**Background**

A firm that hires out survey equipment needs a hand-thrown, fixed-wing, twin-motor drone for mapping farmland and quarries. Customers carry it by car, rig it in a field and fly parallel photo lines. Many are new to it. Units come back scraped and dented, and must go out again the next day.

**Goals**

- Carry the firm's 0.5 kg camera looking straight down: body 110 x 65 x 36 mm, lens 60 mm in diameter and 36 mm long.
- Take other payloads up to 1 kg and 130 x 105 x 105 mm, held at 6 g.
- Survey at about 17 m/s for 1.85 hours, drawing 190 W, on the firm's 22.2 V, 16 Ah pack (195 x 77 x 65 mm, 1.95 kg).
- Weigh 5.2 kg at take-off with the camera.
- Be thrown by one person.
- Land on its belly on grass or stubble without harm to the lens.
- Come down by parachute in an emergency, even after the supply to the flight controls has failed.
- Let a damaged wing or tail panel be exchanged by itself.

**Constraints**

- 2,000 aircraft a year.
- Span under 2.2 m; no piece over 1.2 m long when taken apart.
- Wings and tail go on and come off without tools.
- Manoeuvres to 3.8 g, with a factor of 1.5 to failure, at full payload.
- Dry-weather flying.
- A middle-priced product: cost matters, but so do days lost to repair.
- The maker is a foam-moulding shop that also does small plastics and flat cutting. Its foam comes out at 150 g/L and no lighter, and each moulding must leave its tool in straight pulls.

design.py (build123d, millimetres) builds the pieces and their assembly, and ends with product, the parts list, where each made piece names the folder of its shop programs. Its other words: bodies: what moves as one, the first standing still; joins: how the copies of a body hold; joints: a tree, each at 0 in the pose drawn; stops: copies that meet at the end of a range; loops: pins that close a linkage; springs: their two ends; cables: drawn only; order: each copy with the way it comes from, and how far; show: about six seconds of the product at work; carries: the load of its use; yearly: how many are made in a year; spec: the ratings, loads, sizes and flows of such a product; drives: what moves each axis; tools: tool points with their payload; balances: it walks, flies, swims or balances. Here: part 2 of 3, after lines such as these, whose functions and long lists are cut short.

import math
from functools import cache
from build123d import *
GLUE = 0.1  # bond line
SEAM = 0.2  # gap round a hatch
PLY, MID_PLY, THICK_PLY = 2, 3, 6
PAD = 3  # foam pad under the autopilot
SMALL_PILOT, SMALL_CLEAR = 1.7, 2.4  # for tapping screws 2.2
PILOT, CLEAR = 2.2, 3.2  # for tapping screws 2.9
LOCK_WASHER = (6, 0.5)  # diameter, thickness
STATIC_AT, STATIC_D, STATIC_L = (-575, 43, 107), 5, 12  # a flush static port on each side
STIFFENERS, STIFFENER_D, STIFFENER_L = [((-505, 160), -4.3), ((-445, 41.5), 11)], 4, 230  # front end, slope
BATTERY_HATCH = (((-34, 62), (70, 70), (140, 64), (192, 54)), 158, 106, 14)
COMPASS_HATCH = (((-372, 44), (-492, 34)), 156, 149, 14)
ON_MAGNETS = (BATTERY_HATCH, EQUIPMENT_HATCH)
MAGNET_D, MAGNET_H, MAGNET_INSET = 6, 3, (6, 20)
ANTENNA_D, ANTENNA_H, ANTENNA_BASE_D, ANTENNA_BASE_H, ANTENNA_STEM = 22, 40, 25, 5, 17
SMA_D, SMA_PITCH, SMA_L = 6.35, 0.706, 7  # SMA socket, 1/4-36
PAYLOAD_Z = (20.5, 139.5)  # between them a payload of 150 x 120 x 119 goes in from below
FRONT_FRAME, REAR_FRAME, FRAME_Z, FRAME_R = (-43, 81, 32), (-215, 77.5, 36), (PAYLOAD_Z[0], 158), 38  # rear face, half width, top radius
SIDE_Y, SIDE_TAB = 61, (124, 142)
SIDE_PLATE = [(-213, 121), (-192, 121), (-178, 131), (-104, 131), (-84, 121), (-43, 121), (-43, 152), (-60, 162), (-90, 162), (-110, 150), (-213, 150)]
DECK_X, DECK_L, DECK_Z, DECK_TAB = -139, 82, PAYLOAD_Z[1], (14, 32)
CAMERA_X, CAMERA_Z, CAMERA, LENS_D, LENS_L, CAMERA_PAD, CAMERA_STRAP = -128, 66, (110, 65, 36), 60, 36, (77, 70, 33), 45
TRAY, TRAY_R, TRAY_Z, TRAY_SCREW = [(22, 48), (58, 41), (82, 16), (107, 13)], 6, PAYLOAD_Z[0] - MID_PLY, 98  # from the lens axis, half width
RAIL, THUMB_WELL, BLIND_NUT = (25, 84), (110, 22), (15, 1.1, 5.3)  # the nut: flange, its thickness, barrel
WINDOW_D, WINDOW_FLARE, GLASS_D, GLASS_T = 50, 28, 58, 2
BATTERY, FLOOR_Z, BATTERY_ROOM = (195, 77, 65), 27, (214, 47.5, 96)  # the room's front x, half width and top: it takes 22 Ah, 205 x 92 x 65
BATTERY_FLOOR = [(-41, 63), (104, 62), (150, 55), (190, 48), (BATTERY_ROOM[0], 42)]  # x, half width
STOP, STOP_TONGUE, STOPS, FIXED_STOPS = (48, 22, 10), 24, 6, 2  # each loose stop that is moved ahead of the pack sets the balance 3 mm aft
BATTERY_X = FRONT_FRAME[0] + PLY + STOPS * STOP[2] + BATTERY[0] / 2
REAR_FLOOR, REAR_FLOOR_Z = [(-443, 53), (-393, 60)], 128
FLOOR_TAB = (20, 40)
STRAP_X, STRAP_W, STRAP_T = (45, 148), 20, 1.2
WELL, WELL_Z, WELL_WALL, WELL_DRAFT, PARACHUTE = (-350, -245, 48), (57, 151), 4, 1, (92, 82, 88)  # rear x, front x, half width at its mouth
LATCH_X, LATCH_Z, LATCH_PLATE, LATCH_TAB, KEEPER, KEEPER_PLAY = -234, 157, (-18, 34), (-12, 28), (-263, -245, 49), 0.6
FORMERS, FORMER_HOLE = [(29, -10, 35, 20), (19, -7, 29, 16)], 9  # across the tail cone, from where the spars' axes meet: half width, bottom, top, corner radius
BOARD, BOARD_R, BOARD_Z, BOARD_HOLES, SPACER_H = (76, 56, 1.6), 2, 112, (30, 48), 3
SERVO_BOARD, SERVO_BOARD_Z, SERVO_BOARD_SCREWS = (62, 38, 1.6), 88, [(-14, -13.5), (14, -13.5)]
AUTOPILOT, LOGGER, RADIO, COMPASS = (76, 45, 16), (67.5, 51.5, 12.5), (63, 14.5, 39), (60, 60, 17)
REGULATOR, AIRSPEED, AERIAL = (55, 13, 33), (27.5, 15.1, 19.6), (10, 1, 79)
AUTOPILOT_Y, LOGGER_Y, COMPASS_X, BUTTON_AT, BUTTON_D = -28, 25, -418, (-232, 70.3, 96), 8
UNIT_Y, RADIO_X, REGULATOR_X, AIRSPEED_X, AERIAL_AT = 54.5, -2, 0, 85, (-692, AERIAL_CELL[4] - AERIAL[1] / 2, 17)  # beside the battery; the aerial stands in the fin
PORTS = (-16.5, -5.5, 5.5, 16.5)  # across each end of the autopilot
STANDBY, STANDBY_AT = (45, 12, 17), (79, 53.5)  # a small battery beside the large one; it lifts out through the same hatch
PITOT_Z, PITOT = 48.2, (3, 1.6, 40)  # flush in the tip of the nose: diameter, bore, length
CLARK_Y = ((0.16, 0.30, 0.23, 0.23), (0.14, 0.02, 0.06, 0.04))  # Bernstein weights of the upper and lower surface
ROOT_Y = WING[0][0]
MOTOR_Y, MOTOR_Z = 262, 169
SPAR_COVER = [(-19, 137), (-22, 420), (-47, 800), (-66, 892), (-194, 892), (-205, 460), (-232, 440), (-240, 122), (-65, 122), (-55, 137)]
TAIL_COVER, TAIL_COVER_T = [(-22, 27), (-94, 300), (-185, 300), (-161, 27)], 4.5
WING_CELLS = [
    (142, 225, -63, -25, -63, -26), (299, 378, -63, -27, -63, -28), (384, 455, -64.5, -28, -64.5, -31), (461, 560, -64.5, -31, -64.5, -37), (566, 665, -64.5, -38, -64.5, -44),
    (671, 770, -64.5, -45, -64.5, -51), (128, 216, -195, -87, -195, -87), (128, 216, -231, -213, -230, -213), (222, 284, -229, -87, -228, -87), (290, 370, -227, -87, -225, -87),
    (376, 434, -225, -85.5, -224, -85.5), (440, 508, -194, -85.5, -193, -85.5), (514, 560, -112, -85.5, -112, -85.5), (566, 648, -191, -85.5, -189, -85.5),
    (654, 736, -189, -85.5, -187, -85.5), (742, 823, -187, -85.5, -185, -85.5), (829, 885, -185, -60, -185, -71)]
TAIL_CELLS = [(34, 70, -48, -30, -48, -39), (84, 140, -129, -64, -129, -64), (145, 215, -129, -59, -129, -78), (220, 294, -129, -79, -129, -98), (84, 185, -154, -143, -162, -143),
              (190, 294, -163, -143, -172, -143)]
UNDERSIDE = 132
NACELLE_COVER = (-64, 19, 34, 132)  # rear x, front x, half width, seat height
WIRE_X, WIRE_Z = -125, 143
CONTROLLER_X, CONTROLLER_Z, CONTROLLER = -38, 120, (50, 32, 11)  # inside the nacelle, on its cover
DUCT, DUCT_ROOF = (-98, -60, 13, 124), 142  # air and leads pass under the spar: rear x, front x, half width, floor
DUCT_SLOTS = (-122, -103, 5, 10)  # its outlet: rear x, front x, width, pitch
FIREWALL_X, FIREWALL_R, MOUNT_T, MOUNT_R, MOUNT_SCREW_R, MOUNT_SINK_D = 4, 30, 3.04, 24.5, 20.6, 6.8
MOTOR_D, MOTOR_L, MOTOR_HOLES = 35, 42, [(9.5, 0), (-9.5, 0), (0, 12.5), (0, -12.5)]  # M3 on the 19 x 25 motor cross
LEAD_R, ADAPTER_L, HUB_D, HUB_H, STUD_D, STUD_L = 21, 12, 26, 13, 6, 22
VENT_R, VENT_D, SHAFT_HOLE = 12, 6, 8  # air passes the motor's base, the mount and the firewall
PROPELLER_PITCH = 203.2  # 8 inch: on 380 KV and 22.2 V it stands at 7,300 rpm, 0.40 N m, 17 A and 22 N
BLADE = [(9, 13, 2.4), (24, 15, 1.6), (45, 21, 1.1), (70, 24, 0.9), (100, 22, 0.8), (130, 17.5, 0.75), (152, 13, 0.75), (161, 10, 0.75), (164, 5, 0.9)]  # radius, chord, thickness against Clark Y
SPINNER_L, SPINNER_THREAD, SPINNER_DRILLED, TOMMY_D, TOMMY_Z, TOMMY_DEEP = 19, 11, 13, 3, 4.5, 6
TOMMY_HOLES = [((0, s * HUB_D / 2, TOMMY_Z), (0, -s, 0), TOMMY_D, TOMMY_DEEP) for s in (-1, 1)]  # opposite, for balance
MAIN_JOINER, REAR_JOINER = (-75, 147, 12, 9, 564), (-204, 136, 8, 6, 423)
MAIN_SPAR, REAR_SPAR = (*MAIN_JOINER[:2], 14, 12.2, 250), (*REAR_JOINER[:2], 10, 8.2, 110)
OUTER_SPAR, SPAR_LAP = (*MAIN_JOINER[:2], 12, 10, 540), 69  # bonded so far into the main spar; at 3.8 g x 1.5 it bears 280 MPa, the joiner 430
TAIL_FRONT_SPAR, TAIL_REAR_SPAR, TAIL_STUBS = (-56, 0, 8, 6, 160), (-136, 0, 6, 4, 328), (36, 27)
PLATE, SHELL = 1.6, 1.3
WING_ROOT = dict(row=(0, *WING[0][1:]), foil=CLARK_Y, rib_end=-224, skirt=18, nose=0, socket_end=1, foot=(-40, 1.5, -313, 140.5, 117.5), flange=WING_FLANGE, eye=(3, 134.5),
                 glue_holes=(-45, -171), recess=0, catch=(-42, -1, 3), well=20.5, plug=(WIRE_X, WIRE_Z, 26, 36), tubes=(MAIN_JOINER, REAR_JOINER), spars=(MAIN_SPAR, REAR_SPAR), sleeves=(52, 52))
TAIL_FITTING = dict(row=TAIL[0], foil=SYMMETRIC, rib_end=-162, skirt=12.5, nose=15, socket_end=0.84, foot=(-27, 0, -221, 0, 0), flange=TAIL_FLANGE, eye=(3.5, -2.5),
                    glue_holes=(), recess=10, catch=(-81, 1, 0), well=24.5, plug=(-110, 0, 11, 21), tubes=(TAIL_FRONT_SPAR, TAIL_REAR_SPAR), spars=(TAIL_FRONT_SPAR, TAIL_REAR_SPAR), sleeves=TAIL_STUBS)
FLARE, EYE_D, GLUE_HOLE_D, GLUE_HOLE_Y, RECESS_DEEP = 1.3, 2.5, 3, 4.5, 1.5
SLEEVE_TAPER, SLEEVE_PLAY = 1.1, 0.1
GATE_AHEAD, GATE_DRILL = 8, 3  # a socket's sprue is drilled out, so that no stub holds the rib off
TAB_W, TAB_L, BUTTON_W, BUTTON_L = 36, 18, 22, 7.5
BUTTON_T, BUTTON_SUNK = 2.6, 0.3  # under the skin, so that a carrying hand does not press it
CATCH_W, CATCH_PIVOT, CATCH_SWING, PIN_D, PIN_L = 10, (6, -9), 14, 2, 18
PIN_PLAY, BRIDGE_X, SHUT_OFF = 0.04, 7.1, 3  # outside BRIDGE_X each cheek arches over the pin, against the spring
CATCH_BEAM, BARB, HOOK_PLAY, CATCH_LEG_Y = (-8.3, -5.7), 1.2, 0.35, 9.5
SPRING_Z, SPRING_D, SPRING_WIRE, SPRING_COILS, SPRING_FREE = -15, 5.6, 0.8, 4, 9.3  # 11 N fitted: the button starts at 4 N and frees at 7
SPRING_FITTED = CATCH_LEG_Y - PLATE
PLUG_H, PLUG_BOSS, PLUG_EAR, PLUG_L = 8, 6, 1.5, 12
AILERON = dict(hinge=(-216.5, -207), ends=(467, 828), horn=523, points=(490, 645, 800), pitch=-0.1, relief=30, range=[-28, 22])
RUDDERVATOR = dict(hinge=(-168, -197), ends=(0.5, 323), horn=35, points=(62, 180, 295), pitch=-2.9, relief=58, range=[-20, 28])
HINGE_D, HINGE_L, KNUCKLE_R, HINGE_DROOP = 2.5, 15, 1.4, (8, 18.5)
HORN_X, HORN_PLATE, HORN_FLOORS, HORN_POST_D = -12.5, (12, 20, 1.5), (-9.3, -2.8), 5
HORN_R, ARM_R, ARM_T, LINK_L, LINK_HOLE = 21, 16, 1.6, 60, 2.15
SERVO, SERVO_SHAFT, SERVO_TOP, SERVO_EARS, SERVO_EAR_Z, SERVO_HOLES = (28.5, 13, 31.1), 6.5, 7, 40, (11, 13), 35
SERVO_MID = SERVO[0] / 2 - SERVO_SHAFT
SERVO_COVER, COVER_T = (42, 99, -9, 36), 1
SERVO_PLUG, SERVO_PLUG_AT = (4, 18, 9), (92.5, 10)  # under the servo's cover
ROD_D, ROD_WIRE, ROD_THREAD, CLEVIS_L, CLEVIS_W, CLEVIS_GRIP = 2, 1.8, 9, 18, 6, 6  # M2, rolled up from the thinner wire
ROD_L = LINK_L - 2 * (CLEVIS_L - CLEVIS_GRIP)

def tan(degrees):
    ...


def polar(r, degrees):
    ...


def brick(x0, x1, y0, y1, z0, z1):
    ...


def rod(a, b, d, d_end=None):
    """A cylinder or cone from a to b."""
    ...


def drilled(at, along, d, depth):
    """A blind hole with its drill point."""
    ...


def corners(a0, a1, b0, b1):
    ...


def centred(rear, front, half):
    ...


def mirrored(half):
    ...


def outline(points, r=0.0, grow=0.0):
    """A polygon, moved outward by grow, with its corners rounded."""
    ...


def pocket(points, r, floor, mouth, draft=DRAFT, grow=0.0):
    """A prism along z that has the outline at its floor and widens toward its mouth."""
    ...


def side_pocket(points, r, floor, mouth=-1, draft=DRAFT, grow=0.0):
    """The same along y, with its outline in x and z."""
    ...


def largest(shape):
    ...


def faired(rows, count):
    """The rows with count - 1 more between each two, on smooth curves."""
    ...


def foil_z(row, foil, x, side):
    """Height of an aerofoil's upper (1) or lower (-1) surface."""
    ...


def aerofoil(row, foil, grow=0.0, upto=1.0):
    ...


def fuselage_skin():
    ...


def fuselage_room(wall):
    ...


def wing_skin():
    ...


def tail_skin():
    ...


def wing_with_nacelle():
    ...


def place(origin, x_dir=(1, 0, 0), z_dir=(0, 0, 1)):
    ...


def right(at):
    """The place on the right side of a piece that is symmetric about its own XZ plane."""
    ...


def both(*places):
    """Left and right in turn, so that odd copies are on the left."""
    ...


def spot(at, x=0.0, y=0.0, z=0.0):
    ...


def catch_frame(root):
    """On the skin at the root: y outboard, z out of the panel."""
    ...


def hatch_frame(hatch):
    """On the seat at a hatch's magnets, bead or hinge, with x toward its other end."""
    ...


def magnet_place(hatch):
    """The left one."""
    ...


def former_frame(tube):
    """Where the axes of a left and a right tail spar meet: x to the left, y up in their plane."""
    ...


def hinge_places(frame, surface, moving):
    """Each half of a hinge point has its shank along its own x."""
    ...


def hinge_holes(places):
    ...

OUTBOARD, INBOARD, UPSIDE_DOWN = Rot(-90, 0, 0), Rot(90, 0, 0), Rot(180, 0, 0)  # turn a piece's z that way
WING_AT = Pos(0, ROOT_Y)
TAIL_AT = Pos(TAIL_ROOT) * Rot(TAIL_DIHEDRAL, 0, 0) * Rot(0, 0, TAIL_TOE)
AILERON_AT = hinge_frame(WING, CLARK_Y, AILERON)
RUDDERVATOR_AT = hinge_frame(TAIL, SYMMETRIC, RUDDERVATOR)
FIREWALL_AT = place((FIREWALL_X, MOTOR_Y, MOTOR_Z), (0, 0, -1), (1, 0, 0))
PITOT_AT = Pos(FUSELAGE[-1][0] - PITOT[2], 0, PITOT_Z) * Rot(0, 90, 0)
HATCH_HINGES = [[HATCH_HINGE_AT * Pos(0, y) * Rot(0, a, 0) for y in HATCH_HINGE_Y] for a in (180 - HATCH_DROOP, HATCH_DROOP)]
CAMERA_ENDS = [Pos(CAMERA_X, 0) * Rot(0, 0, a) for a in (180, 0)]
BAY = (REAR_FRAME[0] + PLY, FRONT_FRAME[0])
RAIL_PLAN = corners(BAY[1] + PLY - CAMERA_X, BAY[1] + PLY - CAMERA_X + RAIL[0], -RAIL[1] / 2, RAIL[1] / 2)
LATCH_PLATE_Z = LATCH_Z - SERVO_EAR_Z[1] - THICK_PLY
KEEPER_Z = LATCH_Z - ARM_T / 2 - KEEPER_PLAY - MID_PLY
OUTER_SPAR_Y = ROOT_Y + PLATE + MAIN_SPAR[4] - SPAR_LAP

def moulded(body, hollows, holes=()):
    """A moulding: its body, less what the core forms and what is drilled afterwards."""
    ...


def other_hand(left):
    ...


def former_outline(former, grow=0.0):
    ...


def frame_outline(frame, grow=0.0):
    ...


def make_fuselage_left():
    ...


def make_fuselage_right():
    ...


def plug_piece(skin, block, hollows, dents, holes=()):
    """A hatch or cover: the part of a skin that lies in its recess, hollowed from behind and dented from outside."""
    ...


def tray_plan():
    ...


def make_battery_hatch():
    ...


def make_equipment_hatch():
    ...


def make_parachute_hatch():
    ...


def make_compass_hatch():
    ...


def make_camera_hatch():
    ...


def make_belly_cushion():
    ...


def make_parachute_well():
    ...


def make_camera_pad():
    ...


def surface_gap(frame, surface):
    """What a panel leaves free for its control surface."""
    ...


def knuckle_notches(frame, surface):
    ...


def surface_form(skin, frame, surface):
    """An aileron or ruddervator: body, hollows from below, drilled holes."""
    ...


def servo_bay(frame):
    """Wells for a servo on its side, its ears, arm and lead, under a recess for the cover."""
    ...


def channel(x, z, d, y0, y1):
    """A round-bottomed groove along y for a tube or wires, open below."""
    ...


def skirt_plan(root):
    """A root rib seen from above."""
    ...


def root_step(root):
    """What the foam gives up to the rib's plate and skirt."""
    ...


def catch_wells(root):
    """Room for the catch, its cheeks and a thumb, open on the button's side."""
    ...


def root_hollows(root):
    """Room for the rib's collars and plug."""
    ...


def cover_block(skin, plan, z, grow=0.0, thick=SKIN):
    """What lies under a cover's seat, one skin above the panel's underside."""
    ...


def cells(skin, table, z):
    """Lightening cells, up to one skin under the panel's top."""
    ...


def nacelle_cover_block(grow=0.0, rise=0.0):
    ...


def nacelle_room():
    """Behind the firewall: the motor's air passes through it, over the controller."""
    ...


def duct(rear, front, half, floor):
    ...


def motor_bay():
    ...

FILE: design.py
@cache
def wing_form():
    with BuildPart() as body:
        add(wing_with_nacelle())
        add(WING_AT * root_step(WING_ROOT), mode=Mode.SUBTRACT)
    spars = [channel(x, z, d, ROOT_Y - 1, ROOT_Y + PLATE + long + GLUE) for x, z, d, _, long in WING_ROOT["spars"]]
    outer_spar = channel(*OUTER_SPAR[:3], OUTER_SPAR_Y, OUTER_SPAR_Y + OUTER_SPAR[4] + 0.5)
    wires = pocket(corners(WIRE_X - 13, WIRE_X + 13, ROOT_Y + 5, 240), 3, WIRE_Z + 4, 112).fuse(pocket(corners(WIRE_X - 3, WIRE_X + 4, 230, AILERON["horn"]), 0, WIRE_Z + 3, 112))
    slot = Pos(FIREWALL_X - GLUE, MOTOR_Y, MOTOR_Z) * Rot(0, 0, -90) * channel(0, 0, 2 * FIREWALL_R, 0, THICK_PLY + 2 * GLUE)
    slot = slot.fuse(brick(FIREWALL_X - GLUE, FIREWALL_X + THICK_PLY + GLUE, MOTOR_Y - FIREWALL_R - 1.5, MOTOR_Y + FIREWALL_R + 1.5, 120, MOTOR_Z - 34))
    roof = Pos(0, MOTOR_Y) * pocket(centred(*DUCT[:3]), 0, DUCT_ROOF, DUCT[3])
    hollows = [cover_block(wing_skin(), SPAR_COVER, UNDERSIDE), cells(wing_skin(), WING_CELLS, UNDERSIDE), nacelle_room(), roof, Compound(spars), outer_spar, wires, nacelle_cover_block(), slot,
               servo_bay(AILERON_AT), surface_gap(AILERON_AT, AILERON), Compound(knuckle_notches(AILERON_AT, AILERON)), Compound([WING_AT * s for s in (*root_hollows(WING_ROOT), catch_wells(WING_ROOT))])]
    return body.part, hollows, hinge_holes(hinge_places(AILERON_AT, AILERON, False))


@cache
def make_wing_left():
    body, hollows, holes = wing_form()
    return moulded(body, [*hollows, motor_bay()], holes)


@cache
def spar_cover_form():
    rear, front, wide, pitch = DUCT_SLOTS
    outlet = [pocket(corners(rear, front, y - wide / 2, y + wide / 2), 1.5, 134, 90) for y in (MOTOR_Y - pitch, MOTOR_Y, MOTOR_Y + pitch)]
    return wing_with_nacelle(), cover_block(wing_skin(), SPAR_COVER, UNDERSIDE, -GLUE), [duct(*DUCT) - nacelle_cover_block(rise=10)], [*outlet, nacelle_cover_block(rise=10), servo_bay(AILERON_AT)]


@cache
def make_spar_cover_left():
    return plug_piece(*spar_cover_form())


def nacelle_cover_form():
    bed = duct(NACELLE_COVER[0] - 4, FIREWALL_X - 1, CONTROLLER[1] / 2 + 0.5, CONTROLLER_Z - GLUE)
    return wing_with_nacelle(), nacelle_cover_block(-GLUE), [bed], []


@cache
def make_nacelle_cover():
    return plug_piece(*nacelle_cover_form())


@cache
def tail_form():
    with BuildPart() as body:
        add(tail_skin())
        add(root_step(TAIL_FITTING), mode=Mode.SUBTRACT)
        add(catch_wells(TAIL_FITTING), mode=Mode.SUBTRACT)
    x = TAIL_FITTING["plug"][0]
    spars = [channel(tx, tz, d, -1, long - stub + GLUE) for (tx, tz, d, _, long), stub in zip(TAIL_FITTING["spars"], TAIL_STUBS)]
    lead = pocket([(x - 4, 5), (x + 4, 5), (x + 5, 21), (x + 17, 30), (x + 33, 32), (x + 33, 42), (x + 6, 42), (x + 5, 32), (x - 3, 24)], 0, 0, -25)
    hollows = [cover_block(tail_skin(), TAIL_COVER, -6, 0, TAIL_COVER_T), cells(tail_skin(), TAIL_CELLS, -6), Compound(spars), lead, servo_bay(RUDDERVATOR_AT), surface_gap(RUDDERVATOR_AT, RUDDERVATOR), Compound(knuckle_notches(RUDDERVATOR_AT, RUDDERVATOR)), *root_hollows(TAIL_FITTING)]
    return body.part, hollows, hinge_holes(hinge_places(RUDDERVATOR_AT, RUDDERVATOR, False))


@cache
def make_tail_left():
    return moulded(*tail_form())


def tail_cover_form():
    return tail_skin(), cover_block(tail_skin(), TAIL_COVER, -6, -GLUE, TAIL_COVER_T), [], [servo_bay(RUDDERVATOR_AT)]


@cache
def make_tail_cover_left():
    return plug_piece(*tail_cover_form())


@cache
def make_aileron_left():
    return moulded(*surface_form(wing_skin(), AILERON_AT, AILERON))


@cache
def make_ruddervator_left():
    return moulded(*surface_form(tail_skin(), RUDDERVATOR_AT, RUDDERVATOR))


# ---------------------------------------------------------------- root fittings

def plug_outline(width, grow=0.0):
    """Keyed by one rounded end."""
    face = outline(corners(-width / 2, width / 2, -PLUG_H / 2, PLUG_H / 2), 0, grow)
    return face.fillet_2d(3 + grow, face.vertices().group_by(Axis.X)[-1])


def plug_seat(root, way):
    """Screw bosses for a plug on that side of the root plane, and the holes for it."""
    x, z, width, ears = root["plug"]
    bosses = [rod((x + s * ears / 2, way, z), (x + s * ears / 2, way * PLUG_BOSS, z), 5, 4.8) for s in (-1, 1)]
    holes = [rod((x + s * ears / 2, -way, z), (x + s * ears / 2, way * (PLUG_BOSS + 1), z), SMALL_PILOT) for s in (-1, 1)]
    return bosses, [*holes, Pos(x, -3, z) * OUTBOARD * Solid.extrude(plug_outline(width, 0.3), (0, 0, 6))]


def catch_window(root, way):
    return catch_frame(root) * side_pocket(corners(-CATCH_W / 2 - 0.4, CATCH_W / 2 + 0.4, CATCH_BEAM[0], -4.15 if way > 0 else -3.3), 0, -way, 3 * way, 0)


def pin_seat(x0, x1, mouth, play=PIN_PLAY):
    """A half-round seat for the catch's pin, open along y as far as its mouth."""
    (y, z), r = CATCH_PIVOT, (PIN_D + play) / 2
    way, wide = math.copysign(1, mouth - y), r + abs(mouth - y) * tan(SHUT_OFF)
    arc = Edge.make_three_point_arc((x0, y, z - r), (x0, y - way * r, z), (x0, y, z + r))
    sides = Wire.make_polygon([arc @ 1, (x0, mouth, z + wide), (x0, mouth, z - wide), arc @ 0], close=False)
    return Solid.extrude(Face(Wire([arc, *sides.edges()])), (x1 - x0, 0, 0))


def bridge_windows(root):
    """Through a rib's plate, under the bridges over both ends of the catch's pin."""
    y, z = CATCH_PIVOT
    sides = [side_pocket(corners(*span, z - PIN_D, z + PIN_D), 0, y + PIN_D, -1, SHUT_OFF) for span in pair((BRIDGE_X, PIN_L / 2))]
    return [catch_frame(root) * largest(pin_seat(-PIN_L, PIN_L, -2) & side) for side in sides]


def rib_form(root):
    """A plate with a skirt round the panel's root, collars for the spars and cheeks for the catch: body, hollows, and all beyond its rim."""
    row, foil = root["row"][1:], root["foil"]
    body = Solid.make_loft([aerofoil((y, *row), foil, grow, 0.86) for y, grow in ((0, 0), (20, 0.3))], ruled=True)
    body = largest(body & pocket(corners(root["rib_end"] + 0.3, 30, -1, 30), 0, -40, 200, 0))
    room = Solid.make_loft([aerofoil((y, *row), foil, grow, 0.9) for y, grow in ((PLATE, -SHELL), (22, 0.3 - SHELL))], ruled=True)
    bosses, holes = plug_seat(root, 1)
    for (x, z, d, *_), tube in zip(root["spars"], root["tubes"]):
        bosses.append(rod((x, 1, z), (x, 8, z), d + 2 * SHELL + 0.3, d + 2 * SHELL))
        holes += [rod((x, PLATE, z), (x, 9, z), d + GLUE, d + 0.3), rod((x, -1, z), (x, 3, z), tube[2] + (0.4 if d > tube[2] else GLUE))]
    at, (y, z) = catch_frame(root), CATCH_PIVOT
    for a, b in ((CATCH_W / 2 + 0.4, PIN_L / 2 - 0.2), (0.2 - PIN_L / 2, -CATCH_W / 2 - 0.4)):
        bosses.append(at * side_pocket(corners(a, b, z - 3.5, z + 3.5), 0, y + 3.5, 1, 1))
    bosses.append(at * rod((0, 1, SPRING_Z), (0, PLATE + 1.8, SPRING_Z), SPRING_D - 2 * SPRING_WIRE - 0.4))
    # The pin slides in from the side, over the cheeks' saddles and under their bridges; a drop of glue keeps it from walking
    saddles, way_in = pin_seat(-BRIDGE_X, BRIDGE_X, y + 5), pin_seat(-1.5 * PIN_L, -PIN_L / 2 - 1, y + 5, SEAM)
    holes += [at * saddles, at * way_in, catch_window(root, 1)]
    if root["recess"]:
        bosses.append(at * side_pocket(corners(-CATCH_W / 2 - 1, CATCH_W / 2 + 1, -RECESS_DEEP - 1, 1), 0, root["recess"] + 1, 1, 1))
        body -= at * side_pocket(corners(-CATCH_W / 2, CATCH_W / 2, -RECESS_DEEP, 2), 0, root["recess"], -1, 1)
    rim = skirt_plan(root)[1:-1]
    beyond = pocket([(-400, rim[0][1]), *rim[1:-1], (100, rim[-1][1]), (100, 80), (-400, 80)], 0, -100, 260, 0)
    return body, [beyond, room.cut(*bosses), *holes]


def rib_holes(root):
    """Drilled through the skirt, for glue."""
    return [(Vector(x, GLUE_HOLE_Y, foil_z(root["row"], root["foil"], x, 1) + 1), Vector(0, 0, -1), GLUE_HOLE_D, 3.5) for x in root["glue_holes"]]


def root_rib(root):
    body, hollows = rib_form(root)
    return moulded(body, [*hollows, *bridge_windows(root)], rib_holes(root))


def sleeve_d(tube, from_tip):
    """A socket's sleeve, which tapers."""
    return tube[2] + 2 * SHELL + from_tip * tan(SLEEVE_TAPER)


def socket_gate(root):
    """On the face of the socket's plate, ahead of the plug."""
    x, z, _, ears = root["plug"]
    return Vector(x + ears / 2 + GATE_AHEAD, 0, z)


def socket_form(root, at):
    """A fairing from a flange on the fuselage's skin to the root plane, with sleeves for the tubes: body, hollows, and the bores that are drilled to size."""
    foil, end, deep = root["foil"], root["socket_end"], root["foot"][0]
    body = Solid.make_loft([aerofoil(root["foot"], foil, FLARE, end), aerofoil(root["row"], foil, 0.6, end)], ruled=True)
    foot, top = (deep - 1, *root["foot"][1:]), (-PLATE, *root["row"][1:])
    room = Solid.make_loft([aerofoil(foot, foil, FLARE - SHELL, end - 0.01), aerofoil(top, foil, 0.7 - SHELL, end - 0.01)], ruled=True)
    rim = Edge.make_spline([Vector(x, deep + 0.4, z) for x, z in root["flange"]])
    flange = largest(at.inverse() * fuselage_room(-SHELL) & Solid.extrude(Face(Wire([rim, Edge.make_line(rim @ 1, rim @ 0)])), (0, -deep - 1, 0)))
    bosses, holes = plug_seat(root, -1)
    holes.append(rod((root["eye"][0], deep, root["eye"][1]), (root["eye"][0], -10, root["eye"][1]), EYE_D + 0.4, EYE_D))
    sleeves, bores = [], [(socket_gate(root), Vector(0, -1, 0), GATE_DRILL, PLATE + 1)]
    for tube, long in zip(root["tubes"], root["sleeves"]):
        x, z, d, *_ = tube
        sleeves.append(rod((x, -1, z), (x, -long, z), sleeve_d(tube, long), sleeve_d(tube, 0)))
        holes.append(rod((x, 1, z), (x, -long - 1, z), d - 1.5, d - 0.4))
        bores.append((Vector(x, 0, z), Vector(0, -1, 0), d + SLEEVE_PLAY, long + 1))
        body -= rod((x, 0.1, z), (x, -0.7, z), d + 1.5, d - 0.1)  # lead-in
    inside = largest(at.inverse() * fuselage_skin() & brick(root["foot"][2] * end - 25, 40, -70, 40, root["row"][3] - 50, root["row"][3] + 50))
    return body.fuse(flange, *sleeves), [inside.cut(*sleeves), room.cut(*bosses, *sleeves), *holes, catch_window(root, -1)], bores


@cache
def make_wing_rib_left():
    return root_rib(WING_ROOT)


@cache
def make_tail_rib_left():
    return root_rib(TAIL_FITTING)


@cache
def make_wing_socket_left():
    return moulded(*socket_form(WING_ROOT, WING_AT))


@cache
def make_tail_socket_left():
    return moulded(*socket_form(TAIL_FITTING, TAIL_AT))


def make_catch():
    """A rocker: its hook drops behind the socket's plate, a spring pushes its leg, and a thumb on its button frees the panel."""
    (low, top), (y, z), leg = CATCH_BEAM, CATCH_PIVOT, CATCH_LEG_Y
    hook, neck = -PLATE - HOOK_PLAY, TAB_L + 0.4
    with BuildPart() as catch:
        with BuildSketch(Plane.YZ):
            Polygon((-7, low + 1.3), (-7, low + 0.4), (-3, low - BARB), (hook, low - BARB), (hook, low), (y - 2.8, low), (y - 2.6, z - 1.4), (y - 1.2, z - 2.6), (leg, z - 2.6),
                    (leg, SPRING_Z - 3.1), (leg + 2.2, SPRING_Z - 3.1), (leg + 2.2, -6.6), (14, -4.8), (neck + 2.4, -4.8), (neck + 2.4, -1.6), (neck + 0.2, -1.6), (neck + 0.2, -2.4),
                    (13, -2.4), (8.5, top), (hook, top), align=None)
        extrude(amount=CATCH_W / 2, both=True, taper=0.7)
        with BuildSketch(Plane.YZ):
            with Locations((neck + BUTTON_L / 2, -BUTTON_SUNK - BUTTON_T / 2)):
                RectangleRounded(BUTTON_L, BUTTON_T, 0.8)
        extrude(amount=BUTTON_W / 2 - 0.3, both=True, taper=0.7)
        add(rod((0, leg + 1, SPRING_Z), (0, leg - 1.8, SPRING_Z), SPRING_D - 2 * SPRING_WIRE - 0.4))
        add(rod((-CATCH_W, y, z), (CATCH_W, y, z), PIN_D + 0.15), mode=Mode.SUBTRACT)
    return catch.part


def make_catch_spring():
    return make_tube(SPRING_D, SPRING_D - 2 * SPRING_WIRE, SPRING_FITTED)


def make_wing_right():
    return other_hand(make_wing_left())


def make_spar_cover_right():
    return other_hand(make_spar_cover_left())


def make_aileron_right():
    return other_hand(make_aileron_left())


def make_tail_right():
    return other_hand(make_tail_left())


def make_tail_cover_right():
    return other_hand(make_tail_cover_left())


def make_ruddervator_right():
    return other_hand(make_ruddervator_left())


def make_wing_rib_right():
    return other_hand(make_wing_rib_left())


def make_wing_socket_right():
    return other_hand(make_wing_socket_left())


def make_tail_rib_right():
    return other_hand(make_tail_rib_left())


def make_tail_socket_right():
    return other_hand(make_tail_socket_left())


# ---------------------------------------------------------------- plywood and other flat pieces

def window(a0, a1, b0, b1, r=0.0):
    return outline(corners(a0, a1, b0, b1), r)


def slot(a0, a1, b0, b1):
    return outline(corners(a0, a1, b0, b1), 0, GLUE)


def pair(span):
    return [span, (-span[1], -span[0])]


def plate(thick, faces, cuts=(), holes=()):
    with BuildPart() as piece:
        with BuildSketch():
            add(faces)
            if cuts:
                add(cuts, mode=Mode.SUBTRACT)
            for x, y, d in holes:
                with Locations((x, y)):
                    Circle(d / 2, mode=Mode.SUBTRACT)
        extrude(amount=thick, dir=(0, 0, 1))
    return piece.part


def side_slots():
    return [slot(*span, *SIDE_TAB) for span in pair((SIDE_Y, SIDE_Y + MID_PLY))]


BOARD_SCREWS = [(i * BOARD_HOLES[0] / 2, k * BOARD_HOLES[1] / 2) for i in (-1, 1) for k in (-1, 1)]
MOUNT_SCREWS, VENTS = ([polar(r, 45 + 90 * k) for k in range(4)] for r in (MOUNT_SCREW_R, VENT_R))
EAR_SCREWS = [SERVO_MID + s * SERVO_HOLES / 2 for s in (-1, 1)]


def strap_slots(x, inner, outer):
    return [window(x - STRAP_W / 2 - 1, x + STRAP_W / 2 + 1, *span, 0.8) for span in pair((inner, outer))]


def make_front_frame():
    windows = [window(-38, 38, 58, 80, 5), window(-38, 38, 96, 128, 5), window(-48, 48, 143, 152, 4),
               *(window(*span, 62, 116, 6) for span in pair((46, 73))), *(window(*span, 37, 55, 6) for span in pair((30, 60)))]
    slots = [*side_slots(), *(slot(*span, FLOOR_Z, FLOOR_Z + PLY) for span in pair(FLOOR_TAB))]
    return plate(PLY, [frame_outline(FRONT_FRAME)], windows + slots, [(x, BOARD_Z + y, CLEAR) for x, y in BOARD_SCREWS])


def make_rear_frame():
    windows = [outline([(-48, 31), (48, 31), (67, 50), (67, 68), (-67, 68), (-67, 50)], 6), window(-68, 68, 81, 117, 6), window(-52, -22, 126, 149, 5), window(38, 53, 126, 149, 5)]
    slots = [*side_slots(), slot(*LATCH_TAB, LATCH_PLATE_Z, LATCH_PLATE_Z + THICK_PLY)]
    return plate(PLY, [frame_outline(REAR_FRAME)], windows + slots, [(x, SERVO_BOARD_Z + y, CLEAR) for x, y in SERVO_BOARD_SCREWS])


def make_side_plate():
    """The wing socket's sleeves are bonded in its holes, and the joiners touch only the sleeves."""
    slots = [slot(DECK_X + a, DECK_X + b, DECK_Z, DECK_Z + PLY) for a, b in pair(DECK_TAB)]
    holes = [(*tube[:2], round(sleeve_d(tube, SIDE_Y + MID_PLY - ROOT_Y + long) + GLUE, 1)) for tube, long in zip(WING_ROOT["tubes"], WING_ROOT["sleeves"])]
    return plate(MID_PLY, [outline(SIDE_PLATE), window(BAY[0] - PLY, BAY[0] + 1, *SIDE_TAB), window(BAY[1] - 1, BAY[1] + PLY, *SIDE_TAB)], slots, holes)


def make_deck():
    faces = [window(-DECK_L / 2, DECK_L / 2, -SIDE_Y, SIDE_Y), *(window(*span, -SIDE_Y - MID_PLY, SIDE_Y + MID_PLY) for span in pair(DECK_TAB))]
    return plate(PLY, faces, [window(-25, 25, y - 15, y + 15, 5) for y in (AUTOPILOT_Y, LOGGER_Y)])


def make_camera_tray():
    slots = [s for x in (-CAMERA_STRAP, CAMERA_STRAP) for s in strap_slots(x, CAMERA[1] / 2, CAMERA[1] / 2 + MID_PLY)]
    return plate(MID_PLY, [outline(tray_plan(), TRAY_R)], slots, [(0, 0, WINDOW_D), (-TRAY_SCREW, 0, 4.5), (TRAY_SCREW, 0, 4.5)])


def make_hatch_rail():
    return plate(MID_PLY, [outline(RAIL_PLAN, 1)], holes=[(TRAY_SCREW, 0, BLIND_NUT[2] + 2 * GLUE)])


def make_battery_floor():
    """The stops' tongues stand in the notches at its ends."""
    front, half, _ = BATTERY_ROOM
    faces = [outline(mirrored(BATTERY_FLOOR)), *(window(FRONT_FRAME[0], 0, *span) for span in pair(FLOOR_TAB))]
    notches = [slot(a, b, -STOP_TONGUE / 2, STOP_TONGUE / 2) for a, b in ((FRONT_FRAME[0], BATTERY_X - BATTERY[0] / 2), (front - (STOPS - FIXED_STOPS) * STOP[2], front + 1))]
    return plate(PLY, faces, [*notches, *(s for x in STRAP_X for s in strap_slots(x, BATTERY[1] / 2, half + 1)), window(63, 107, -22, 22, 8), window(131, 165, -22, 22, 8)])


def make_battery_stop():
    width, high, thick = STOP
    return plate(thick, [window(-width / 2, width / 2, PLY, PLY + high, 3), window(-STOP_TONGUE / 2, STOP_TONGUE / 2, 0, 2 * PLY)])


def make_rear_floor():
    return plate(PLY, [outline(mirrored(REAR_FLOOR))], [window(COMPASS_X - 15, COMPASS_X + 15, -42, 42, 6)])


def make_latch_plate():
    """Between the rear frame and the parachute well."""
    rear, front = WELL[1] - GLUE - LATCH_X, REAR_FRAME[0] - LATCH_X
    case = window(-SERVO[1] / 2 - 0.2, SERVO[1] / 2 + 0.2, -SERVO_SHAFT - 0.2, SERVO[0] - SERVO_SHAFT + 0.2)
    return plate(THICK_PLY, [window(rear, front, *LATCH_PLATE), window(front - 1, front + PLY, *LATCH_TAB)], [case], [(0, y, SMALL_PILOT) for y in EAR_SCREWS])


def make_keeper():
    return plate(MID_PLY, [outline(centred(*KEEPER), 1)])


def tail_former(k, holes=()):
    """It ties the two tail sockets together: their sleeves are bonded in its slots."""
    tube, stub = TAIL_FITTING["tubes"][k], TAIL_STUBS[k]
    x, y, _ = spot(former_frame(tube).inverse() * TAIL_AT, tube[0])
    tip, mouth = math.hypot(x, y) - stub, math.hypot(x, y)
    seat = outline(mirrored([(tip - 0.5, sleeve_d(tube, 0) / 2), (mouth, sleeve_d(tube, stub) / 2)]), 0, GLUE / 2)
    return plate(THICK_PLY, [former_outline(FORMERS[k])], [Rot(0, 0, math.degrees(math.atan2(y, s * x))) * seat for s in (-1, 1)], holes)


def make_front_tail_former():
    return tail_former(0, [(0, 0, FORMER_HOLE)])


def make_rear_tail_former():
    return tail_former(1)


def make_firewall():
    """Its x points down. The motor's leads pass the lower window, and air all three."""
    foot = MOTOR_Z - NACELLE_COVER[3]
    faces = [Face(Wire.make_circle(FIREWALL_R)), window(0, foot, -FIREWALL_R, FIREWALL_R)]
    windows = [Rot(0, 0, a) * window(LEAD_R - 4, LEAD_R + 3, -6, 6, 2) for a in (-90, 0, 90)]
    return plate(THICK_PLY, faces, windows, [(0, 0, SHAFT_HOLE), *((*p, VENT_D) for p in VENTS), *((*p, PILOT) for p in MOUNT_SCREWS)])


def make_autopilot_pad():
    return plate(PAD, [window(-AUTOPILOT[0] / 2, AUTOPILOT[0] / 2, -AUTOPILOT[1] / 2, AUTOPILOT[1] / 2, 4)], [window(-24, 24, -10, 10, 4)])

def circuit_board(size, screws):
    length, width, thick = size
    return plate(thick, [window(-length / 2, length / 2, -width / 2, width / 2, BOARD_R)], holes=[(*p, CLEAR) for p in screws])


def make_power_board():
    return circuit_board(BOARD, BOARD_SCREWS)


def make_servo_board():
    return circuit_board(SERVO_BOARD, SERVO_BOARD_SCREWS)


def make_servo_cover():
    return plate(COVER_T, [window(*SERVO_COVER, 3)], [window(LINK_L - 12, LINK_L + 12, -2, 2, 1.5)])


# ---------------------------------------------------------------- drives and linkages

def mount_outline():
    with BuildSketch() as cross:
        Circle(MOTOR_D / 2 - 0.5)
        for angle in (45, -45):
            SlotOverall(2 * MOUNT_R, 2 * (MOUNT_R - MOUNT_SCREW_R) + 1, rotation=angle)
        fillet([v for v in cross.vertices() if math.hypot(v.X, v.Y) < MOTOR_D / 2], 1.5)
    return cross.sketch


def make_motor_mount():
    with BuildPart() as mount:
        extrude(mount_outline(), MOUNT_T)
        Hole(SHAFT_HOLE / 2)
        with Locations(*VENTS):
            Hole(VENT_D / 2)
        with Locations(*MOUNT_SCREWS):
            Hole(CLEAR / 2)
        with Locations(*(Pos(*p) * UPSIDE_DOWN for p in MOTOR_HOLES)):
            CounterSinkHole(CLEAR / 2, MOUNT_SINK_D / 2, counter_sink_angle=90)
    return mount.part


def spinner_side():
    """Radius and height along the dome: a short cylinder, a long arc and a nose arc."""
    return [(HUB_D / 2, 0), (HUB_D / 2, 2), (11.9, 8.6), (8.5, 14.6), (4.8, 17.8), (0, SPINNER_L)]


def make_spinner():
    side = spinner_side()
    with BuildPart() as spinner:
        with BuildSketch(Plane.XZ):
            with BuildLine():
                Polyline(side[-1], (0, 0), *side[:2])
                ThreePointArc(*side[1:4])
                ThreePointArc(*side[3:])
            make_face()
        revolve(axis=Axis.Z)
        add(drilled((0, 0, 0), (0, 0, 1), STUD_D - 1, SPINNER_DRILLED), mode=Mode.SUBTRACT)
        Cylinder(STUD_D / 2, 2 * SPINNER_THREAD, mode=Mode.SUBTRACT)
        Cone(STUD_D / 2 + 0.4, STUD_D / 2 - 0.6, 1, align=(Align.CENTER, Align.CENTER, Align.MIN), mode=Mode.SUBTRACT)
        add([drilled(*hole) for hole in TOMMY_HOLES], mode=Mode.SUBTRACT)
    return spinner.part


def horn_blank():
    z = HORN_FLOORS[0] - HORN_PLATE[2]
    with BuildPart() as horn:
        with BuildSketch(Plane.XZ):
            with Locations((HORN_X, z + HORN_PLATE[2] / 2)):
                Rectangle(HORN_PLATE[0], HORN_PLATE[2])
        extrude(amount=HORN_PLATE[1] / 2, both=True, taper=0.7)
        with BuildSketch(Plane.XZ):
            Polygon((-18, z + 0.5), (-18, z), (-1.6, -HORN_R - 2.05), (0, -HORN_R), (1, -HORN_R + 2.4), (-5, -16), (-8, z), (-8, z + 0.5), align=None)
            with Locations((0, -HORN_R)):
                Circle(2.6)
                Circle(LINK_HOLE / 2, mode=Mode.SUBTRACT)
        extrude(amount=ARM_T / 2, both=True)
        add(rod((HORN_X, 0, HORN_FLOORS[0] - 0.2), (HORN_X, 0, HORN_FLOORS[1]), HORN_POST_D, HORN_POST_D - 0.2))
    return horn.part


def horn_pilot():
    return rod((HORN_X, 0, HORN_FLOORS[0] - 0.3), (HORN_X, 0, 30), SMALL_PILOT)


def make_horn():
    return moulded(horn_blank(), [horn_pilot()])


def make_backing_plate():
    length, width, thick = HORN_PLATE
    return plate(thick, [window(-length / 2, length / 2, -width / 2, width / 2, 1)], holes=[(0, 0, SMALL_CLEAR)])


def make_pushrod():
    with BuildPart() as wire:
        Cylinder(ROD_WIRE / 2, ROD_L, rotation=(0, 90, 0))
        with GridLocations(ROD_L - ROD_THREAD, 0, 2, 1):
            Cylinder(ROD_D / 2, ROD_THREAD, rotation=(0, 90, 0))
    return wire.part


# ---------------------------------------------------------------- bought parts

UP = (Align.CENTER, Align.CENTER, Align.MIN)
DOWN = (Align.CENTER, Align.CENTER, Align.MAX)


def make_tube(d, bore, length):
    with BuildPart() as tube:
        Cylinder(d / 2, length, align=UP)
        if d - bore > 1.9:
            chamfer(tube.edges().filter_by(GeomType.CIRCLE), 0.3)
        if bore:
            Hole(bore / 2)
    return tube.part


def make_screw(d, length, head_d, head_h, key=0.0, sunk=False):
    with BuildPart() as screw:
        Cylinder(d / 2, length, align=DOWN)
        chamfer(screw.edges().group_by(Axis.Z)[0], d * (0.12 if key else 0.38))
        if sunk:
            Cone(d / 2, head_d / 2, head_h, align=DOWN)
        else:
            Cylinder(head_d / 2, head_h, align=UP)
            fillet(screw.edges().group_by(Axis.Z)[-1], head_h * (0.1 if key else 0.45))
        with BuildSketch(Plane.XY.offset(0 if sunk else head_h)):
            if key:
                RegularPolygon(key / 2, 6, major_radius=False)
            else:
                Rectangle(d, d / 4)
                Rectangle(d / 4, d)
        extrude(amount=-0.55 * head_h, mode=Mode.SUBTRACT)
    return screw.part


def make_washer(d, thick):
    return plate(thick, [Face(Wire.make_circle(d / 2))], holes=[(0, 0, CLEAR)])


def make_nut():
    with BuildPart() as nut:
        with BuildSketch():
            RegularPolygon(5.5 / 2, 6, major_radius=False)
            Circle(1.5, mode=Mode.SUBTRACT)
        extrude(amount=2.4)
    return nut.part


def make_motor_stator():
    with BuildPart() as stator:
        with BuildSketch():
            Circle(MOTOR_D / 2 - 0.5)
            with Locations((LEAD_R - 2.5, 0)):
                Rectangle(9, 10)
            with Locations(*VENTS):
                Circle(VENT_D / 2, mode=Mode.SUBTRACT)
            with Locations(*MOTOR_HOLES):
                Circle(1.5, mode=Mode.SUBTRACT)
        extrude(amount=5)
        Cylinder(6.5, MOTOR_L - 5, align=UP)
        with BuildSketch(Plane.XY.offset(9)):
            Circle(14)
            with PolarLocations(11.5, 12):
                Rectangle(7, 1.2, mode=Mode.SUBTRACT)  # twelve slots
        extrude(amount=26)
        Hole(2.53)
    return stator.part


def make_motor_rotor():
    seat = MOTOR_L + ADAPTER_L
    with BuildPart() as rotor:
        with BuildSketch(Plane.XZ):
            Polygon((0, 0.5), (2.5, 0.5), (2.5, MOTOR_L - 4.9), (14.3, MOTOR_L - 4.9), (14.3, 6), (MOTOR_D / 2, 6), (MOTOR_D / 2, MOTOR_L - 3), (MOTOR_D / 2 - 2, MOTOR_L), (11, MOTOR_L),
                    (9, MOTOR_L + 5), (9, seat - 3), (11, seat - 2), (11, seat), (STUD_D / 2, seat), (STUD_D / 2, seat + STUD_L - 0.6), (STUD_D / 2 - 0.6, seat + STUD_L), (0, seat + STUD_L), align=None)
        revolve(axis=Axis.Z)
        with BuildSketch(Plane.XY.offset(MOTOR_L - 6)):
            with PolarLocations(12.7, 6):
                SlotOverall(7, 2.4, rotation=90)
        extrude(amount=7, mode=Mode.SUBTRACT)
    return rotor.part


def make_propeller():
    def section(r, chord, thick):
        angle = math.degrees(math.atan2(PROPELLER_PITCH, 2 * math.pi * math.hypot(r, 20)))  # eased toward the hub
        upper, lower = ([thick * w for w in side] for side in CLARK_Y)
        wire = aerofoil((0, 58, -42, 0, 0), (upper, lower)).scale(chord / 100, about=(0, 0, 0))
        return Face(Pos(0, r) * Rot(0, -angle, 0) * wire)

    blade = Solid.make_loft([section(*row).outer_wire() for row in faired(BLADE, 2)])
    with BuildPart() as propeller:
        Cylinder(HUB_D / 2, HUB_H, align=UP)
        with Locations(Pos(0, 0, HUB_H / 2), Pos(0, 0, HUB_H / 2) * Rot(0, 0, 180)):
            add(blade)
        Hole(STUD_D / 2 + 0.05)
    return propeller.part


def make_servo_case():
    """The arm turns in z = 0, and the case hangs below."""
    length, width, height = SERVO
    with BuildPart() as case:
        with BuildSketch(Plane.XY.offset(-height)):
            with Locations((SERVO_MID, 0)):
                RectangleRounded(length, width, 1)
        extrude(amount=height - SERVO_TOP)
        with BuildSketch(Plane.XY.offset(-SERVO_EAR_Z[1])):
            with Locations((SERVO_MID, 0)):
                RectangleRounded(SERVO_EARS, width - 1, 1)
            with Locations(*((x, 0) for x in EAR_SCREWS)):
                Circle(SMALL_CLEAR / 2, mode=Mode.SUBTRACT)
        extrude(amount=SERVO_EAR_Z[1] - SERVO_EAR_Z[0])
        with BuildSketch(Plane.XY.offset(-SERVO_TOP)):
            Circle(6)
            with Locations((7, 0)):
                Circle(3)
        extrude(amount=3.8)
        Cylinder(2.43, 12, mode=Mode.SUBTRACT)
    return case.part


def make_servo_arm():
    with BuildPart() as arm:
        with BuildSketch():
            Circle(3.6)
            Polygon((0, -3.2), (ARM_R, -2.4), (ARM_R, 2.4), (0, 3.2), align=None)
            with Locations((ARM_R, 0)):
                Circle(2.5)
                Circle(LINK_HOLE / 2, mode=Mode.SUBTRACT)
        extrude(amount=ARM_T / 2, both=True)
        Cylinder(3.6, 3.1, align=DOWN)
        Cylinder(2.4, 5.9, align=DOWN)  # output spline
        Cylinder(1.9, 2, align=UP)  # its screw
    return arm.part


def make_clevis():
    """Its pin lies along z, and the rod enters along x."""
    with BuildPart() as clevis:
        with BuildSketch():
            with Locations((4.5, 0)):
                SlotOverall(13.4, 4.4)
        extrude(amount=CLEVIS_W / 2, both=True)
        add(rod((9, 0, 0), (CLEVIS_L, 0, 0), 4))
        Box(16, 6, ARM_T + 0.2, mode=Mode.SUBTRACT)
        Cylinder(1, CLEVIS_W, mode=Mode.SUBTRACT)
        Cylinder(1.05, CLEVIS_W, align=UP, mode=Mode.SUBTRACT)
        add(rod((CLEVIS_L - CLEVIS_GRIP - 2, 0, 0), (CLEVIS_L, 0, 0), ROD_D), mode=Mode.SUBTRACT)
    return clevis.part


def make_hinge_half(fork):
    with BuildPart() as half:
        with BuildSketch(Plane.XZ):
            Circle(KNUCKLE_R)
            with Locations((1.6, 0)):
                Rectangle(3.2, 1.2)
            if not fork:
                Circle(0.43, mode=Mode.SUBTRACT)
        extrude(amount=1.05 if fork else 0.4, both=True)
        if fork:
            Box(5, 0.9, 4, mode=Mode.SUBTRACT)
            Cylinder(0.4, 2, rotation=(90, 0, 0))
        add(rod((2.6, 0, 0), (HINGE_L - 2, 0, 0), HINGE_D))
        add(rod((HINGE_L - 2, 0, 0), (HINGE_L, 0, 0), HINGE_D, 1))
    return half.part


def make_connector(root, pins):
    """One half of a root connector; it mates in z = 0."""
    _, _, width, ears = root["plug"]
    contacts = [(x, 0, 1) for x in (-2.54, 0, 2.54)] if width < 20 else [(-9, 0, 3.6), (9, 0, 3.6), *((x, y, 1) for x in (-2.8, 2.8) for y in (-1.5, 1.5)), (0, 0, 1)]
    with BuildPart() as half:
        extrude(plug_outline(width), PLUG_L, dir=(0, 0, -1))
        with BuildSketch(Plane.XY.offset(-PLUG_BOSS)):
            SlotCenterToCenter(ears, 5.4)
            with GridLocations(ears, 0, 2, 1):
                Circle(SMALL_CLEAR / 2, mode=Mode.SUBTRACT)
        extrude(amount=-PLUG_EAR)
        for x, y, d in contacts:
            with Locations((x, y)):
                if pins:
                    Cylinder(d / 2, 5, align=UP)
                else:
                    Cylinder(d / 2 + 0.03, 5.5, align=DOWN, mode=Mode.SUBTRACT)
    return half.part


def make_unit(size, r=2.0, sockets=()):
    """A cased unit standing on z = 0; sockets: x, y, and their sizes in x and y."""
    with BuildPart() as unit:
        Box(*size, align=UP)
        fillet(unit.edges().filter_by(Axis.Z), r)
        for x, y, *mouth in sockets:
            with Locations((x, y, size[2] / 2)):
                Box(*mouth, 4.5, mode=Mode.SUBTRACT)
    return unit.part


def make_controller():
    """Board, capacitors and heat plate in a shrunk sleeve."""
    with BuildPart() as controller:
        Box(*CONTROLLER, align=UP)
        fillet(controller.edges().filter_by(Axis.X), 3)
    return controller.part


def make_thumb_screw():
    """DIN 464, M4 x 8."""
    with BuildPart() as screw:
        with BuildSketch(Plane.XZ):
            Polygon((0, -8), (1.6, -8), (2, -7.6), (2, 0), (4, 0), (4, 6), (7.6, 6), (8, 6.4), (8, 9.1), (7.6, 9.5), (0, 9.5), align=None)
        revolve(axis=Axis.Z)
    return screw.part


def make_blind_nut():
    flange, thick, barrel = BLIND_NUT
    with BuildPart() as nut:
        Cylinder(flange / 2, thick, align=UP)
        Cylinder(barrel / 2, MID_PLY - GLUE, align=DOWN)
        Hole(2)
    return nut.part


def make_static_port():
    with BuildPart() as port:
        Cylinder(STATIC_D / 2, STATIC_L / 2, align=DOWN)
        Cylinder(1.25, STATIC_L, align=DOWN)
        Hole(0.75)
    return port.part


def make_camera():
    with BuildPart() as camera:
        add(make_unit(CAMERA, 8, [(CAMERA[0] / 2, 0, 4, 9)]))
        Cylinder(LENS_D / 2, LENS_L, align=DOWN)
        with Locations((0, 0, -LENS_L)):
            Cone(22, 16, 3, align=UP, mode=Mode.SUBTRACT)
    return camera.part


def make_strap(width, height):
    """A closed loop of webbing round that section."""
    with BuildPart() as strap:
        with BuildSketch(Plane.YZ), Locations((0, height / 2)):
            RectangleRounded(width + 2 * STRAP_T, height + 2 * STRAP_T, STRAP_T)
            Rectangle(width, height, mode=Mode.SUBTRACT)
        extrude(amount=STRAP_W / 2, both=True)
    return strap.part


def make_antenna_base():
    with BuildPart() as base:
        Cylinder(ANTENNA_BASE_D / 2, ANTENNA_BASE_H, align=UP)
        chamfer(base.edges().group_by(Axis.Z)[-1], 1.2)
        Cylinder(4, ANTENNA_STEM, align=DOWN)
        Cylinder(SMA_D / 2, ANTENNA_BASE_H + SMA_L, align=UP)
    return base.part


def make_antenna():
    with BuildPart() as antenna:
        Cylinder(ANTENNA_D / 2, ANTENNA_H, align=UP)
        fillet(antenna.edges().group_by(Axis.Z)[-1], 1.5)
        Cylinder(SMA_D / 2, SMA_L + 1.5, align=UP, mode=Mode.SUBTRACT)
    return antenna.part


def make_arming_button():
    with BuildPart() as button:
        Box(14, 12, 8, align=UP)
        Cylinder(BUTTON_D / 2, 14, align=UP)
    return button.part


# ---------------------------------------------------------------- assembly

LINKAGES = [AILERON_AT, TAIL_AT * RUDDERVATOR_AT]
ROOTS = [(WING_AT, WING_ROOT), (TAIL_AT, TAIL_FITTING)]
CATCHES = [at * Rot(0, 0, 180 * (k % 2)) for k, at in enumerate(both(*(at * catch_frame(root) for at, root in ROOTS)))]
WING_PLUG_AT, TAIL_PLUG_AT = (at * Pos(root["plug"][0], 0, root["plug"][1]) for at, root in ROOTS)
MOUNT_AT = FIREWALL_AT * Pos(0, 0, THICK_PLY)
MOTOR_AT = MOUNT_AT * Pos(0, 0, MOUNT_T)
HUB_AT = MOTOR_AT * Pos(0, 0, MOTOR_L + ADAPTER_L)
BOARD_AT = place((FRONT_FRAME[0] + PLY + SPACER_H, 0, BOARD_Z), (0, 1, 0), (1, 0, 0))
SERVO_BOARD_AT = place((BAY[0] + SPACER_H, 0, SERVO_BOARD_Z), (0, 1, 0), (1, 0, 0))
BOARD_POSTS = [at * Pos(x, y) for at, screws in ((BOARD_AT, BOARD_SCREWS), (SERVO_BOARD_AT, SERVO_BOARD_SCREWS)) for x, y in screws]
LATCH_AT = Pos(LATCH_X, 0, LATCH_Z) * Rot(0, 0, 90)
DECK_TOP, FLOOR_TOP = DECK_Z + PLY, FLOOR_Z + PLY


def on_linkages(*places):
    """Left aileron, right aileron, left ruddervator, right ruddervator, for each place in turn."""
    return [p for at in places for p in both(*(frame * at for frame in LINKAGES))]


def on_catches(at):
    return [frame * at for frame in CATCHES]


def hinge_points(moving):
    return both(*hinge_places(LINKAGES[0], AILERON, moving), *hinge_places(LINKAGES[1], RUDDERVATOR, moving), *HATCH_HINGES[moving])


def along_span(tube, y):
    return Pos(tube[0], y, tube[1]) * OUTBOARD


if __name__ == "__main__":
    side_plate, hatch_rail, firewall, mount, spinner, nacelle_cover = make_side_plate(), make_hatch_rail(), make_firewall(), make_motor_mount(), make_spinner(), make_nacelle_cover()
    catch, spring, horn, backing, pushrod, servo_cover = make_catch(), make_catch_spring(), make_horn(), make_backing_plate(), make_pushrod(), make_servo_cover()
    stator, rotor, propeller, controller = make_motor_stator(), make_motor_rotor(), make_propeller(), make_controller()
    servo, arm, clevis, fork, tongue = make_servo_case(), make_servo_arm(), make_clevis(), make_hinge_half(True), make_hinge_half(False)
    main_spar, rear_spar, outer_spar, tail_front_spar, tail_rear_spar = (make_tube(*t[2:]) for t in (MAIN_SPAR, REAR_SPAR, OUTER_SPAR, TAIL_FRONT_SPAR, TAIL_REAR_SPAR))
    stiffener, magnet, pin, spacer = make_tube(STIFFENER_D, 2.5, STIFFENER_L), make_tube(MAGNET_D, 0, MAGNET_H), make_tube(PIN_D, 0, PIN_L), make_tube(6, CLEAR, SPACER_H)
    wing_plug, wing_receptacle, tail_plug, tail_receptacle = (make_connector(root, pins) for _, root in ROOTS for pins in (True, False))
    small_screw, screw, nut = make_screw(2.2, 6.5, 4.2, 1.8), make_screw(2.9, 9.5, 5.5, 2.4), make_nut()
    motor_screw, clevis_screw, board_screw = make_screw(3, 8, 6.72, 1.86, 2, True), make_screw(2, 6, 3.8, 2, 1.5), make_screw(3, 10, 5.5, 3, 2.5)
    battery_strap, battery_stop = make_strap(BATTERY[1], BATTERY[2] + PLY), make_battery_stop()
    camera_strap, thumb_screw, blind_nut = make_strap(CAMERA[1], CAMERA_Z + CAMERA[2] - TRAY_Z), make_thumb_screw(), make_blind_nut()
    lock_washer, static_port, servo_plug = make_washer(*LOCK_WASHER), make_static_port(), make_unit(SERVO_PLUG, 0.5)
    assembly = Compound(children=[
        Location() * make_fuselage_left(),  # Fuselage left-1
        Location() * make_fuselage_right(),  # Fuselage right-1
        hatch_frame(BATTERY_HATCH) * make_battery_hatch(),  # Battery hatch-1
        Location() * make_equipment_hatch(),  # Equipment hatch-1
        Location() * make_parachute_hatch(),  # Parachute hatch-1
        hatch_frame(COMPASS_HATCH) * make_compass_hatch(),  # Compass hatch-1
        Location() * make_camera_hatch(),  # Camera hatch-1
        Location() * make_belly_cushion(),  # Belly cushion-1
        Location() * make_parachute_well(),  # Parachute well-1
        *[at * magnet for z in (-MAGNET_H, 0) for h in ON_MAGNETS for at in both(magnet_place(h) * Pos(0, 0, z))],  # Magnet
        *[Pos(x, 0, z) * Rot(0, slope - 90, 0) * stiffener for (x, z), slope in STIFFENERS],  # Stiffener
        Plane.YZ.offset(FRONT_FRAME[0]).location * make_front_frame(),  # Front frame-1
        Plane.YZ.offset(REAR_FRAME[0]).location * make_rear_frame(),  # Rear frame-1
        *[Pos(0, y) * INBOARD * side_plate for y in (SIDE_Y + MID_PLY, -SIDE_Y)],  # Side plate
        Pos(DECK_X, 0, DECK_Z) * make_deck(),  # Deck-1
        *[end * Pos(0, 0, PAYLOAD_Z[0]) * hatch_rail for end in CAMERA_ENDS],  # Hatch rail
        *[end * Pos(TRAY_SCREW, 0, PAYLOAD_Z[0] + MID_PLY) * blind_nut for end in CAMERA_ENDS],  # Blind nut
        *[end * Pos(TRAY_SCREW, 0, TRAY_Z) * UPSIDE_DOWN * thumb_screw for end in CAMERA_ENDS],  # Thumb screw
        Pos(CAMERA_X, 0, TRAY_Z) * make_camera_tray(),  # Camera tray-1
        former_frame(TAIL_FRONT_SPAR) * make_front_tail_former(),  # Front tail former-1
        former_frame(TAIL_REAR_SPAR) * make_rear_tail_former(),  # Rear tail former-1
        Pos(0, 0, FLOOR_Z) * make_battery_floor(),  # Battery floor-1
        *[place((FRONT_FRAME[0] + PLY + k * STOP[2], 0, FLOOR_Z), (0, 1, 0), (1, 0, 0)) * battery_stop for k in range(STOPS)],  # Battery stop
        Pos(0, 0, REAR_FLOOR_Z) * make_rear_floor(),  # Rear floor-1
        Pos(LATCH_X, 0, LATCH_PLATE_Z) * make_latch_plate(),  # Latch plate-1
        Pos(0, 0, KEEPER_Z) * make_keeper(),  # Keeper-1
        *[LATCH_AT * Pos(x, 0, -SERVO_EAR_Z[0]) * small_screw for x in EAR_SCREWS],  # Servo screw
        Pos((WELL[0] + WELL[1]) / 2, 0, WELL_Z[0] + WELL_WALL) * make_unit(PARACHUTE, 14),  # Parachute-1
        Pos(BATTERY_X, 0, FLOOR_TOP) * make_unit(BATTERY, 5),  # Battery-1
        Pos(*STANDBY_AT, FLOOR_TOP) * make_unit(STANDBY),  # Standby battery-1
        *[Pos(x, 0, FLOOR_Z) * battery_strap for x in STRAP_X],  # Battery strap
        Pos(CAMERA_X, 0, PAYLOAD_Z[0]) * make_camera_pad(),  # Camera pad-1
        Pos(CAMERA_X, 0, CAMERA_Z) * make_camera(),  # Camera-1
        *[end * Pos(CAMERA_STRAP, 0, TRAY_Z) * camera_strap for end in CAMERA_ENDS],  # Camera strap
        Pos(CAMERA_X, 0, PAYLOAD_Z[0]) * make_tube(GLASS_D, 0, GLASS_T),  # Lens guard-1
        BOARD_AT * make_power_board(),  # Power board-1
        SERVO_BOARD_AT * make_servo_board(),  # Servo board-1
        *[at * Pos(0, 0, -SPACER_H) * spacer for at in BOARD_POSTS],  # Spacer
        *[at * Pos(0, 0, BOARD[2]) * board_screw for at in BOARD_POSTS],  # Board screw
        *[at * Pos(0, 0, -SPACER_H - PLY) * UPSIDE_DOWN * nut for at in BOARD_POSTS],  # Board nut
        Pos(REGULATOR_X, -UNIT_Y, FLOOR_TOP) * make_unit(REGULATOR),  # Servo regulator-1
        Pos(DECK_X, AUTOPILOT_Y, DECK_TOP) * make_autopilot_pad(),  # Autopilot pad-1
        Pos(DECK_X, AUTOPILOT_Y, DECK_TOP + PAD) * make_unit(AUTOPILOT, 2, [(s * AUTOPILOT[0] / 2, y, 4, 7) for y in PORTS for s in (-1, 1)]),  # Autopilot-1
        Pos(BUTTON_AT) * OUTBOARD * make_arming_button(),  # Arming button-1
        Pos(DECK_X, LOGGER_Y, DECK_TOP) * make_unit(LOGGER, 3, [(s * LOGGER[0] / 2, y, 4, 7) for y in PORTS[::3] for s in (-1, 1)]),  # Satellite logger-1
        Pos(RADIO_X, UNIT_Y, FLOOR_TOP) * make_unit(RADIO, 3),  # Telemetry radio-1
        Pos(AERIAL_AT) * make_unit(AERIAL, 0.3),  # Radio aerial-1
        Pos(COMPASS_X, 0, REAR_FLOOR_Z + PLY) * make_unit(COMPASS, 14, [(-COMPASS[0] / 2, 0, 4, 9)]),  # Compass-1
        Pos(AIRSPEED_X, -UNIT_Y, FLOOR_TOP) * make_unit(AIRSPEED),  # Airspeed sensor-1
        *[at * static_port for at in both(Pos(STATIC_AT) * OUTBOARD)],  # Static port
        PITOT_AT * make_tube(*PITOT),  # Pitot tube-1
        along_span(MAIN_JOINER, -MAIN_JOINER[4] / 2) * make_tube(*MAIN_JOINER[2:]),  # Main joiner-1
        along_span(REAR_JOINER, -REAR_JOINER[4] / 2) * make_tube(*REAR_JOINER[2:]),  # Rear joiner-1
        WING_AT * make_wing_socket_left(),  # Wing socket left-1
        right(WING_AT) * make_wing_socket_right(),  # Wing socket right-1
        TAIL_AT * make_tail_socket_left(),  # Tail socket left-1
        right(TAIL_AT) * make_tail_socket_right(),  # Tail socket right-1
        Location() * make_wing_left(),  # Wing left-1
        Location() * make_wing_right(),  # Wing right-1
        Location() * make_spar_cover_left(),  # Spar cover left-1
